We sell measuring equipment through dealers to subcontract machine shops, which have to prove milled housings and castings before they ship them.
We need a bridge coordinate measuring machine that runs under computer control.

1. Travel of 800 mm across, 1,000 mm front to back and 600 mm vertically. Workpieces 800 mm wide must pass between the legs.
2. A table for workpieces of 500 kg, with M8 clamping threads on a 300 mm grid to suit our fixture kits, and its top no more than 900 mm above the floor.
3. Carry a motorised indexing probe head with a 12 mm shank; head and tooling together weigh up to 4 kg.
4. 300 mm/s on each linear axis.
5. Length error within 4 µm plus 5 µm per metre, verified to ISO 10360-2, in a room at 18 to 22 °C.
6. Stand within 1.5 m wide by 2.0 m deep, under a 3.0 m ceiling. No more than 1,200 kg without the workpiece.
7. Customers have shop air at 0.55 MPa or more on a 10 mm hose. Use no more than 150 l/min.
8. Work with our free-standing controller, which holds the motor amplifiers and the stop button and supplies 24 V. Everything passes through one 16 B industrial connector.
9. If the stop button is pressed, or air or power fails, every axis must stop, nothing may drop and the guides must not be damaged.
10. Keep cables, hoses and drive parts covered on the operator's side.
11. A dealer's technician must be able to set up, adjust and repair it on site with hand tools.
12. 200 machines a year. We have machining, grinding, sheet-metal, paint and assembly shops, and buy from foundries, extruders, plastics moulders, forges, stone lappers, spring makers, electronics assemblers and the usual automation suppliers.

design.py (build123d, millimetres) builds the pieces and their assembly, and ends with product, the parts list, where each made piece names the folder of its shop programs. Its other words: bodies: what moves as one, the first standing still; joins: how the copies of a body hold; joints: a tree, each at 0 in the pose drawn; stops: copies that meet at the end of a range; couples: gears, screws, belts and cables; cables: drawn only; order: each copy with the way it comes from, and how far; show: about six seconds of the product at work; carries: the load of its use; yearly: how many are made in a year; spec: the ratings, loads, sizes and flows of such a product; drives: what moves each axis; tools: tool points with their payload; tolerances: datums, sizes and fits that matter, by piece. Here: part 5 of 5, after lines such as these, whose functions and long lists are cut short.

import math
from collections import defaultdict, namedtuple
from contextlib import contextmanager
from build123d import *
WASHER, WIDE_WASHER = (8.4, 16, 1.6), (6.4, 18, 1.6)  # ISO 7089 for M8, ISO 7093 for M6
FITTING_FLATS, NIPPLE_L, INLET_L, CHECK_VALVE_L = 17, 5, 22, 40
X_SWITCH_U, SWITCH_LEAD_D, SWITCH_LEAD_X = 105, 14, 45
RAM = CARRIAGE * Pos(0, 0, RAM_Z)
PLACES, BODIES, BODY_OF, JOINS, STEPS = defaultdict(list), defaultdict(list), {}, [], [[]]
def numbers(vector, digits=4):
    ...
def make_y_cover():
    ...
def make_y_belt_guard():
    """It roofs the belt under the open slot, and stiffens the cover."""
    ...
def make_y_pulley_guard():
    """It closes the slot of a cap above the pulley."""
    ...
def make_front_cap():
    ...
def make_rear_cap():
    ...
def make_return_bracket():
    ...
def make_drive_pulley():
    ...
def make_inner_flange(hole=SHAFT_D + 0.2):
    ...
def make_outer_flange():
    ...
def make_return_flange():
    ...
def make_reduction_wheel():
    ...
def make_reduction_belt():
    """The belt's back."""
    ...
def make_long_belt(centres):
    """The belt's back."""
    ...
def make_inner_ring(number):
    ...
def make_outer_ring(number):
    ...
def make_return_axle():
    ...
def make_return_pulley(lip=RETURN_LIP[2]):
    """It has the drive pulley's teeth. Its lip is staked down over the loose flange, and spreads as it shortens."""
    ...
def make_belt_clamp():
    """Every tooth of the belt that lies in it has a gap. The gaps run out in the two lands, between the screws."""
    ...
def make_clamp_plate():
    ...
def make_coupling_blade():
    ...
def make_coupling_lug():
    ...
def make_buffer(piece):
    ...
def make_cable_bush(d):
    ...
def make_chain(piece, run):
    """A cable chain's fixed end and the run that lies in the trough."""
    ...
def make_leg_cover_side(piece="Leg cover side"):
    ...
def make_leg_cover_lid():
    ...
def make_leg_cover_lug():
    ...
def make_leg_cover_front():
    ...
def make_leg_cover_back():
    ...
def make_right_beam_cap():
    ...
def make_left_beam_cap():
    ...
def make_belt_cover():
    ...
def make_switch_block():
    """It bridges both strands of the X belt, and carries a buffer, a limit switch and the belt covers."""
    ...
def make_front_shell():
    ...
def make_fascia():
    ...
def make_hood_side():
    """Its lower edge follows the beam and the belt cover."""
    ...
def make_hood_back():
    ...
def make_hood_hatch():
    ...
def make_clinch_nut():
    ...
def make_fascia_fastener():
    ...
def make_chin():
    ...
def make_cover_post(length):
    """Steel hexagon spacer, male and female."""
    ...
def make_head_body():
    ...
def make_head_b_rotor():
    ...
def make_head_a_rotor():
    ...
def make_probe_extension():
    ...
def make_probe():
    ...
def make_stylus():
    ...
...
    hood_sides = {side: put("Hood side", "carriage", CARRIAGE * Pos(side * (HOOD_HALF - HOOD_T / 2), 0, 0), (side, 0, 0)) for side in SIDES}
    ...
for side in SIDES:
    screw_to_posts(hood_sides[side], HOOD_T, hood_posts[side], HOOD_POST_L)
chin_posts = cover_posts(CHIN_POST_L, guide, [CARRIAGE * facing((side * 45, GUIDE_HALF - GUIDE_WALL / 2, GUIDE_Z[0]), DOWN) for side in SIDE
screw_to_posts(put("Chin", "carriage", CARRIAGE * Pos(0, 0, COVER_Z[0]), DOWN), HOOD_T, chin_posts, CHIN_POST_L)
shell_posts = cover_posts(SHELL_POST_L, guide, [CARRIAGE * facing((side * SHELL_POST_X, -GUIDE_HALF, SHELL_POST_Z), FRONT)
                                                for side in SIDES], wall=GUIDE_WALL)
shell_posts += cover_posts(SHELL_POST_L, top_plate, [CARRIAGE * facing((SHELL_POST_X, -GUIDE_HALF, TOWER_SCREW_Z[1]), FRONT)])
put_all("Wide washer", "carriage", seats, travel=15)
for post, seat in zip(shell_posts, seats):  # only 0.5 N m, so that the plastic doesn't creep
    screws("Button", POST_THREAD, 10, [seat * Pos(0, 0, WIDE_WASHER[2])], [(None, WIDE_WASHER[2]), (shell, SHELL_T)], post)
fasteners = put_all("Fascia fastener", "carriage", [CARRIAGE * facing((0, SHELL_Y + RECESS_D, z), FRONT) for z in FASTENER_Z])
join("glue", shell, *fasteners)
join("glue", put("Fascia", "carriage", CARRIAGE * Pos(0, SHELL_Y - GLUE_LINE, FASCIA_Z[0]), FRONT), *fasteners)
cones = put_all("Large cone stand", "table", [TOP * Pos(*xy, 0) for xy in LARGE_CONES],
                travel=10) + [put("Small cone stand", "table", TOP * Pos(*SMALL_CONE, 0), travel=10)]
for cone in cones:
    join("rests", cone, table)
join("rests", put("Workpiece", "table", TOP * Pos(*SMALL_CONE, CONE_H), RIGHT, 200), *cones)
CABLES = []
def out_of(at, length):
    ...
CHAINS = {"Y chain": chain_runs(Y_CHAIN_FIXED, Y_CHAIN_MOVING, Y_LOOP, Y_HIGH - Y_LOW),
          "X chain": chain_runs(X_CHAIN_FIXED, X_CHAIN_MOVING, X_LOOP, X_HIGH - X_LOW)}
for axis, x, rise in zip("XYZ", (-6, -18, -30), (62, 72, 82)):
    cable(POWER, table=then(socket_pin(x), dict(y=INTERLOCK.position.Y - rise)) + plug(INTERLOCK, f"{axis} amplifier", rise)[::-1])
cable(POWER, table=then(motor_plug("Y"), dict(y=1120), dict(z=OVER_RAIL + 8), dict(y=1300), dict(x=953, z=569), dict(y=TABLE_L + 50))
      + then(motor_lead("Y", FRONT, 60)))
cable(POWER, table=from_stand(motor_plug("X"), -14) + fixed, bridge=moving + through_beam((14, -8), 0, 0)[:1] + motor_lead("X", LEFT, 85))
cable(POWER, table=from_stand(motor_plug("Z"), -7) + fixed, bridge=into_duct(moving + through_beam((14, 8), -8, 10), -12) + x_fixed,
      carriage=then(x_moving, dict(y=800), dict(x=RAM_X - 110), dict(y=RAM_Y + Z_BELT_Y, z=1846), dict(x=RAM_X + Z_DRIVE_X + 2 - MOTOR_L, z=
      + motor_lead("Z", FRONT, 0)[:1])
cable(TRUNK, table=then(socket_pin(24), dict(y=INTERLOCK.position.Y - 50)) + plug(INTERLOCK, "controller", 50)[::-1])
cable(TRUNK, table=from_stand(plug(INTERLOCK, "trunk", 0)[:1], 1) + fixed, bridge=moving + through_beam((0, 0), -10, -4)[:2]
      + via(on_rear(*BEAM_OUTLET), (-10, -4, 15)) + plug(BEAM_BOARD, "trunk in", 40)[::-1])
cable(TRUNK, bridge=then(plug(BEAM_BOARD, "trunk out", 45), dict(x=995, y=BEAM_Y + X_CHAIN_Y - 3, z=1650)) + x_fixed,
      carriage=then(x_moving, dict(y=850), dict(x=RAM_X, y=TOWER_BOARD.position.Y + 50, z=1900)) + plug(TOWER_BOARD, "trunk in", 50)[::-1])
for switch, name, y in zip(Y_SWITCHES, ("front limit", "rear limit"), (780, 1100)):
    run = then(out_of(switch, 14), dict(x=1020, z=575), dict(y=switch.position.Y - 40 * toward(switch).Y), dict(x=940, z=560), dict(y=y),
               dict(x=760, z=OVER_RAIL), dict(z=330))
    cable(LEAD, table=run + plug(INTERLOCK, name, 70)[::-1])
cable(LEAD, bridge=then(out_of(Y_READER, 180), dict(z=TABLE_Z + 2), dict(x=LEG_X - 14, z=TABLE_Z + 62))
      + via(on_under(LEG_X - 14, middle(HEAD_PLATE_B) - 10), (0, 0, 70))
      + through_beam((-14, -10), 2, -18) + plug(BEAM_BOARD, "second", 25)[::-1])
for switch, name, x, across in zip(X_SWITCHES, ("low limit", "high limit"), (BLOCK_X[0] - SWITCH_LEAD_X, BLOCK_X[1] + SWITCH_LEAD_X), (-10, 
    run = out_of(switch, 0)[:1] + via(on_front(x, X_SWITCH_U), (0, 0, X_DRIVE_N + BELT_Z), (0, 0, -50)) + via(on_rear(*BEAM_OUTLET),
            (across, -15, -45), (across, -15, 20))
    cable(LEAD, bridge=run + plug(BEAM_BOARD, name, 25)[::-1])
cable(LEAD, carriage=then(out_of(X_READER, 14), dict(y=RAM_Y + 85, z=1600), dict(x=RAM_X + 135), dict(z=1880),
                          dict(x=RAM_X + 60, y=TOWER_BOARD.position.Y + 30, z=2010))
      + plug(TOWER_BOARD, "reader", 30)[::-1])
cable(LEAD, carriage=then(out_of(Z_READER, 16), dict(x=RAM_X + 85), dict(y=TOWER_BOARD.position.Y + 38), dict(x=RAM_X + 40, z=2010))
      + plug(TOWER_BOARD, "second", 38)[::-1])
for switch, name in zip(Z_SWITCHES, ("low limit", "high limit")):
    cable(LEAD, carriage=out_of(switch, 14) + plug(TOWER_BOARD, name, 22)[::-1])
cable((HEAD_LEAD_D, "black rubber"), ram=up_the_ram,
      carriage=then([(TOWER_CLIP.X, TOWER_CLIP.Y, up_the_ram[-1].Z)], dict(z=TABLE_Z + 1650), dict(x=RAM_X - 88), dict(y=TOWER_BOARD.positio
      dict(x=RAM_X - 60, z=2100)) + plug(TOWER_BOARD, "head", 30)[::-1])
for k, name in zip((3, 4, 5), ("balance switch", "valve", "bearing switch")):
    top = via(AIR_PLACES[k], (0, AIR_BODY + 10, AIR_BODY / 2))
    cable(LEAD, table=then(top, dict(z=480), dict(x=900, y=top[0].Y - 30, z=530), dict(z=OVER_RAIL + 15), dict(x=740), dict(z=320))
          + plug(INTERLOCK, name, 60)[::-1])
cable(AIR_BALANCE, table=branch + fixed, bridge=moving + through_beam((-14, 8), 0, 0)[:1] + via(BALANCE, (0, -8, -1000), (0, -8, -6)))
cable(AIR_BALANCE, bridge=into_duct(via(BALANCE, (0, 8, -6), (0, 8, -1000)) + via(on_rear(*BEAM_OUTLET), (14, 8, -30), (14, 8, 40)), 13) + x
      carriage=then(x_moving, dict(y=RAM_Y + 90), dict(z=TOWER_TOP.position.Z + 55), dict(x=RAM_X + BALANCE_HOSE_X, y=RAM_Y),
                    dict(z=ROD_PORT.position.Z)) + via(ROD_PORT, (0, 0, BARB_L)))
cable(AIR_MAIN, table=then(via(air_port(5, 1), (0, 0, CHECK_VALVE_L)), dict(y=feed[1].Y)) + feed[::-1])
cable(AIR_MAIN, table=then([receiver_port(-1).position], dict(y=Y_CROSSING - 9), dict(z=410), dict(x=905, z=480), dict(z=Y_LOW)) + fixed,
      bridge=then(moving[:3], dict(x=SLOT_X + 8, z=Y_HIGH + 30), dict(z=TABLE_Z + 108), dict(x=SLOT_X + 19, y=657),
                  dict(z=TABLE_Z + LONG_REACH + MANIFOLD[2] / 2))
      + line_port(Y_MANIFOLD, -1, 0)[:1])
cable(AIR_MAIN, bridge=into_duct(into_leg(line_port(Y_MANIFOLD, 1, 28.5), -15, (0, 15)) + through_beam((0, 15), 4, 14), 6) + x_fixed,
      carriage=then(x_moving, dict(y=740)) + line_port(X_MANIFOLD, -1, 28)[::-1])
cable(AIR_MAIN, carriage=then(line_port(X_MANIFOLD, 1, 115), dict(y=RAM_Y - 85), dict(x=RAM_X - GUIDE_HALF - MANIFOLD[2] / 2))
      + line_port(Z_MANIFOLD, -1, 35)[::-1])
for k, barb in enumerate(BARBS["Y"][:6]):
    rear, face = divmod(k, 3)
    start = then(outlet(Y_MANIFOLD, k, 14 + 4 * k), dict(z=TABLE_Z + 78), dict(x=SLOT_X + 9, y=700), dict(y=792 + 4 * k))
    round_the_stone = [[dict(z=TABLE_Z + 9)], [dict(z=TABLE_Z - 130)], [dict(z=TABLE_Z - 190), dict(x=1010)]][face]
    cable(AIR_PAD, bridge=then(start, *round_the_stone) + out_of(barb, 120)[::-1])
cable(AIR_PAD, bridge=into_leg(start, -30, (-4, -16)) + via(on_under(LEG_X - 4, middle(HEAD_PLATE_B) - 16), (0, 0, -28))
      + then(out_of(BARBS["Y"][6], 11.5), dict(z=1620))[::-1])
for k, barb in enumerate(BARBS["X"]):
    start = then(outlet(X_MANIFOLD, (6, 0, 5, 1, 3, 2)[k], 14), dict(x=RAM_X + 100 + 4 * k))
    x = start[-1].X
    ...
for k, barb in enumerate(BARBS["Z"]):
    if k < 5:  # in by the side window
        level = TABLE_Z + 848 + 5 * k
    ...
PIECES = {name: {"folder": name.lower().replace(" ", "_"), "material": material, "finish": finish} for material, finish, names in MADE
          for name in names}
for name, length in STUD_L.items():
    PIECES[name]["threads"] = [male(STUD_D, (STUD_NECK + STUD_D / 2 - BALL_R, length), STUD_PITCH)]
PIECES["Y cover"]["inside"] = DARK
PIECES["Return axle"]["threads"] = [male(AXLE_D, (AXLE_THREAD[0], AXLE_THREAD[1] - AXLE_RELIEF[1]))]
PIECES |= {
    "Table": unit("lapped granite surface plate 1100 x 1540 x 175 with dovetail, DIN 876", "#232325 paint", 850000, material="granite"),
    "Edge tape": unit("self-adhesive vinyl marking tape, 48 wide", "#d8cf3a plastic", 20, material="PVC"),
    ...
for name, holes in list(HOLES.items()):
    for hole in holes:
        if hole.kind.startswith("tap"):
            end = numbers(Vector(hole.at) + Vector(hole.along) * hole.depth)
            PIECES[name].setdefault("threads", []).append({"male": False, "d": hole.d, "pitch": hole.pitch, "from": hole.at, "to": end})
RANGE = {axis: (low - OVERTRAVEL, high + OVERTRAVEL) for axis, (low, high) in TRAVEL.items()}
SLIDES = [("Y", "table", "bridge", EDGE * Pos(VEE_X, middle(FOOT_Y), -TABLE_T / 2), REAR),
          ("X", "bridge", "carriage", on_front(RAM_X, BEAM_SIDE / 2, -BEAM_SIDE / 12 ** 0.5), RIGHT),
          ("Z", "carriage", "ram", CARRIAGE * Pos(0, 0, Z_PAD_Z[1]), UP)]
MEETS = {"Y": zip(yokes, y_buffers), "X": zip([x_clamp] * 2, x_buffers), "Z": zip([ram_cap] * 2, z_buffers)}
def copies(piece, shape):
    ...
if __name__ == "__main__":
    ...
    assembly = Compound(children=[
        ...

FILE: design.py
        *copies("Button screw M3x12", make_button_screw(3, 12)),  # Button screw M3x12
        *copies("Reduction wheel", make_reduction_wheel()),  # Reduction wheel
        *copies("Reduction belt", make_reduction_belt()),  # Reduction belt
        *copies("Inner flange", make_inner_flange()),  # Inner flange
        *copies("Drive pulley", make_drive_pulley()),  # Drive pulley
        *copies("Outer flange", make_outer_flange()),  # Outer flange
        *copies("Cap screw M6x16", make_cap_screw(6, 16)),  # Cap screw M6x16
        *copies("Return bracket", make_return_bracket()),  # Return bracket
        *copies("Return axle", make_return_axle()),  # Return axle
        *copies("Washer", make_washer()),  # Washer
        *copies("Return pulley", make_return_pulley()),  # Return pulley
        *copies("Return flange", make_return_flange()),  # Return flange
        *copies("Bearing 688 inner ring", make_inner_ring(688)),  # Bearing 688 inner ring
        *copies("Bearing 688 outer ring", make_outer_ring(688)),  # Bearing 688 outer ring
        *copies("Y belt", make_long_belt(BELT_CENTRES["Y"])),  # Y belt
        *copies("Coupling lug", make_coupling_lug()),  # Coupling lug
        *copies("Coupling blade", make_coupling_blade()),  # Coupling blade
        *copies("Belt clamp", make_belt_clamp()),  # Belt clamp
        *copies("Clamp plate", make_clamp_plate()),  # Clamp plate
        *copies("Cap screw M3x25", make_cap_screw(3, 25)),  # Cap screw M3x25
        *copies("Button screw M4x30", make_button_screw(4, 30)),  # Button screw M4x30
        *copies("X belt", make_long_belt(BELT_CENTRES["X"])),  # X belt
        *copies("Z belt", make_long_belt(BELT_CENTRES["Z"])),  # Z belt
        *copies("Cable bush 14", make_cable_bush(SWITCH_LEAD_D)),  # Cable bush 14
        *copies("Switch block", make_switch_block()),  # Switch block
        *copies("X buffer", make_buffer("X buffer")),  # X buffer
        *copies("Cap screw M4x30", make_cap_screw(4, 30)),  # Cap screw M4x30
        *copies("Head body", make_head_body()),  # Head body
        *copies("Head B rotor", make_head_b_rotor()),  # Head B rotor
        *copies("Head A rotor", make_head_a_rotor()),  # Head A rotor
        *copies("Set screw M5x8", make_set_screw(5, 8)),  # Set screw M5x8
        *copies("Probe extension", make_probe_extension()),  # Probe extension
        *copies("Probe", make_probe()),  # Probe
        *copies("Stylus", make_stylus()),  # Stylus
        *copies("Belt cover", make_belt_cover()),  # Belt cover
        *copies("Left beam cap", make_left_beam_cap()),  # Left beam cap
        *copies("Right beam cap", make_right_beam_cap()),  # Right beam cap
        *copies("Leg cover side", make_leg_cover_side()),  # Leg cover side
        *copies("Leg cover front", make_leg_cover_front()),  # Leg cover front
        *copies("Leg cover lug", make_leg_cover_lug()),  # Leg cover lug
        *copies("Leg cover back", make_leg_cover_back()),  # Leg cover back
        *copies("Leg cover lid", make_leg_cover_lid()),  # Leg cover lid
        *copies("Y pulley guard", make_y_pulley_guard()),  # Y pulley guard
        *copies("Y cover", make_y_cover()),  # Y cover
        *copies("Y belt guard", make_y_belt_guard()),  # Y belt guard
        *copies("Y chain", make_chain("Y chain", CHAINS["Y chain"][0])),  # Y chain
        *copies("Front cap", make_front_cap()),  # Front cap
        *copies("Rear cap", make_rear_cap()),  # Rear cap
        *copies("Cover post 85", make_cover_post(85)),  # Cover post 85
        *copies("Hood back", make_hood_back()),  # Hood back
        *copies("Hood side", make_hood_side()),  # Hood side
        *copies("Clinch nut", make_clinch_nut()),  # Clinch nut
        *copies("Hood hatch", make_hood_hatch()),  # Hood hatch
        *copies("Cover post 30", make_cover_post(30)),  # Cover post 30
        *copies("Chin", make_chin()),  # Chin
        *copies("Cover post 95", make_cover_post(95)),  # Cover post 95
        *copies("Front shell", make_front_shell()),  # Front shell
        *copies("Wide washer", make_washer(WIDE_WASHER)),  # Wide washer
        *copies("Fascia fastener", make_fascia_fastener()),  # Fascia fastener
        *copies("Fascia", make_fascia()),  # Fascia
        *copies("Large cone stand", make_cone_stand(82)),  # Large cone stand
        *copies("Small cone stand", make_cone_stand(34)),  # Small cone stand
        *copies("Workpiece", make_workpiece()),  # Workpiece
    ])

product = {
    "name": "Moving-bridge coordinate measuring machine 08.10.06",
    "yearly": 200,
    "pieces": PIECES,
    "bodies": dict(BODIES),
    "joins": JOINS,
    # Dowel holes that are reamed from outside through both pieces: each yoke bolted to its end of the foot plate and marked, and the bonded shoe
    "tolerances": {"together": [["Yoke", "Foot plate"], ["Support leg", "Support shoe"]]},
    "joints": [*({"name": name, "type": "slide", "on": on, "moves": moves, "at": numbers(at.position), "axis": way, "range": RANGE[name]}
                 for name, on, moves, at, way in SLIDES), *JOINTS],
    "stops": [{"joint": axis, "at": end, "between": pair} for axis in RANGE for end, pair in zip(RANGE[axis], MEETS[axis])],
    "couples": COUPLES,
    # 0.2 N m x 6 on a pitch radius of 12.7 mm gives 87 N after losses; the amplifiers limit the current to 6 A.
    # 1 m/s2 with full tooling takes 100 N on Y, 37 on X, and 16 on Z, whose weight the cylinder carries. Each long belt is tensioned to 150 N a strand
    "drives": [
        {"joint": "Y", "by": MOTORS["Y"], "rated": 85, "peak": 150, "speed": 300},
        {"joint": "X", "by": MOTORS["X"], "rated": 85, "peak": 150, "speed": 300},
        {"joint": "Z", "by": MOTORS["Z"], "rated": 85, "peak": 150, "speed": 300, "brake": True},
        {"joint": "B", "by": ["Head body-1", "Head B rotor-1"], "rated": 0.45, "peak": 0.45, "speed": 45, "brake": True},
        {"joint": "A", "by": ["Head B rotor-1", "Head A rotor-1"], "rated": 0.45, "peak": 0.45, "speed": 45, "brake": True},
    ],
    # The ram carries 4 kg of tooling, of which head and probe are 0.7
    "tools": [{"on": "Stylus-1", "at": numbers(TIP.position), "payload_kg": 0.05}, {"on": flange, "at": numbers(RAM.position), "payload_kg": 3.3}],
    # Supply rails, all from the controller through the socket in the rear panel:
    #   motor X, Y and Z: +-24 V from three amplifiers, 3.5 A rated and 6 A peak, each through its relay on the interlock board
    #     and on its own 6 mm cable (2 x 1 mm2 and a tachometer pair, and on Z a brake pair)
    #   24 V, 2 A, fused on the interlock board: valve, relays and six limit switches; past the stop relay, Z brake (0.25 A) and probe head (0.8 A)
    #   5 V, 0.5 A, from a converter on each junction board: the three readers
    # Stop circuit: 24 V passes the counterbalance pressure switch (which opens the air valve), the bearing pressure switch and the stop button
    #   on the controller's joystick box, and holds five relays. When they drop, the amplifiers' contactor opens, the head goes dead, the Z brake
    #   shuts (190 N against the ram's 86), and each motor is shorted: the bridge stops from 300 mm/s in 45 mm and 0.6 s.
    #   The controller also shuts the brake when Z draws 20 N at rest or lags 0.5 mm, as it does when the counterbalance is lost or wrongly set.
    # Each axis homes on its scale's reference mark. Over a zone strip the reader's limit line holds the amplifier to 50 mm/s toward that end;
    #   from this speed the axis stops in the 1 mm between limit switch and buffer.
    # Y limit switches, pressure switches and valve: 3 mm leads to the interlock board.
    # Y reader and X limit switches: 3 mm leads to the junction board in the chain duct, and the 8 mm trunk to the interlock board.
    # X and Z readers, Z limit switches, and head with probe (4 mm lead inside the ram): to the junction board on the tower, and on by the trunk.
    # The trunk has 40 cores: 4 for power, 4 for the head's bus and the probe, and 16 for each junction board. The head has its own two drivers.
    # Air: 0.45 MPa and 120 l/min on the 8 mm line through three manifolds to twenty pads. When the valve vents, the check valve shuts
    #   and the receiver keeps the pads afloat for 1 s, until the axes stand.
    #   The 4 mm line feeds the counterbalance: 0.2 MPa lift the ram's 53 N, and 0.33 MPa the 86 N with full tooling.
    "cables": CABLES,
    "order": STEPS[0],
    "show": [
        {"move": {"X": 168, "Y": 100, "Z": 60}, "seconds": 0.8},
        {"move": {"Z": -8.9}, "seconds": 0.5},
        {"move": {"Z": 200}, "seconds": 0.9},
        {"move": {"Y": -405, "X": 20, "A": 90, "B": 180}, "seconds": 4},
        {"move": {"Z": -203}, "seconds": 1.6},
        {"move": {"Y": -335}, "seconds": 0.5},
        {"move": {"X": 40}, "seconds": 0.4},
        {"move": {"X": 20, "Y": -405}, "seconds": 0.5},
        {"move": {"X": -240, "Z": 60}, "seconds": 1.2},
    ],
    "carries": [{"on": [table], "newtons": 4900}],
    "spec": {"grams": 1070000, "volts": 24, "size": [None, None, 2650],
             "flows": [{"of": "air", "bar": 5.5, "bore": 5, "in": numbers(out_of(air_port(0, -1), INLET_L - 2)[1]),
                        "out": numbers(out_of(air_port(5, 1), CHECK_VALVE_L - 2)[1])}]},
}
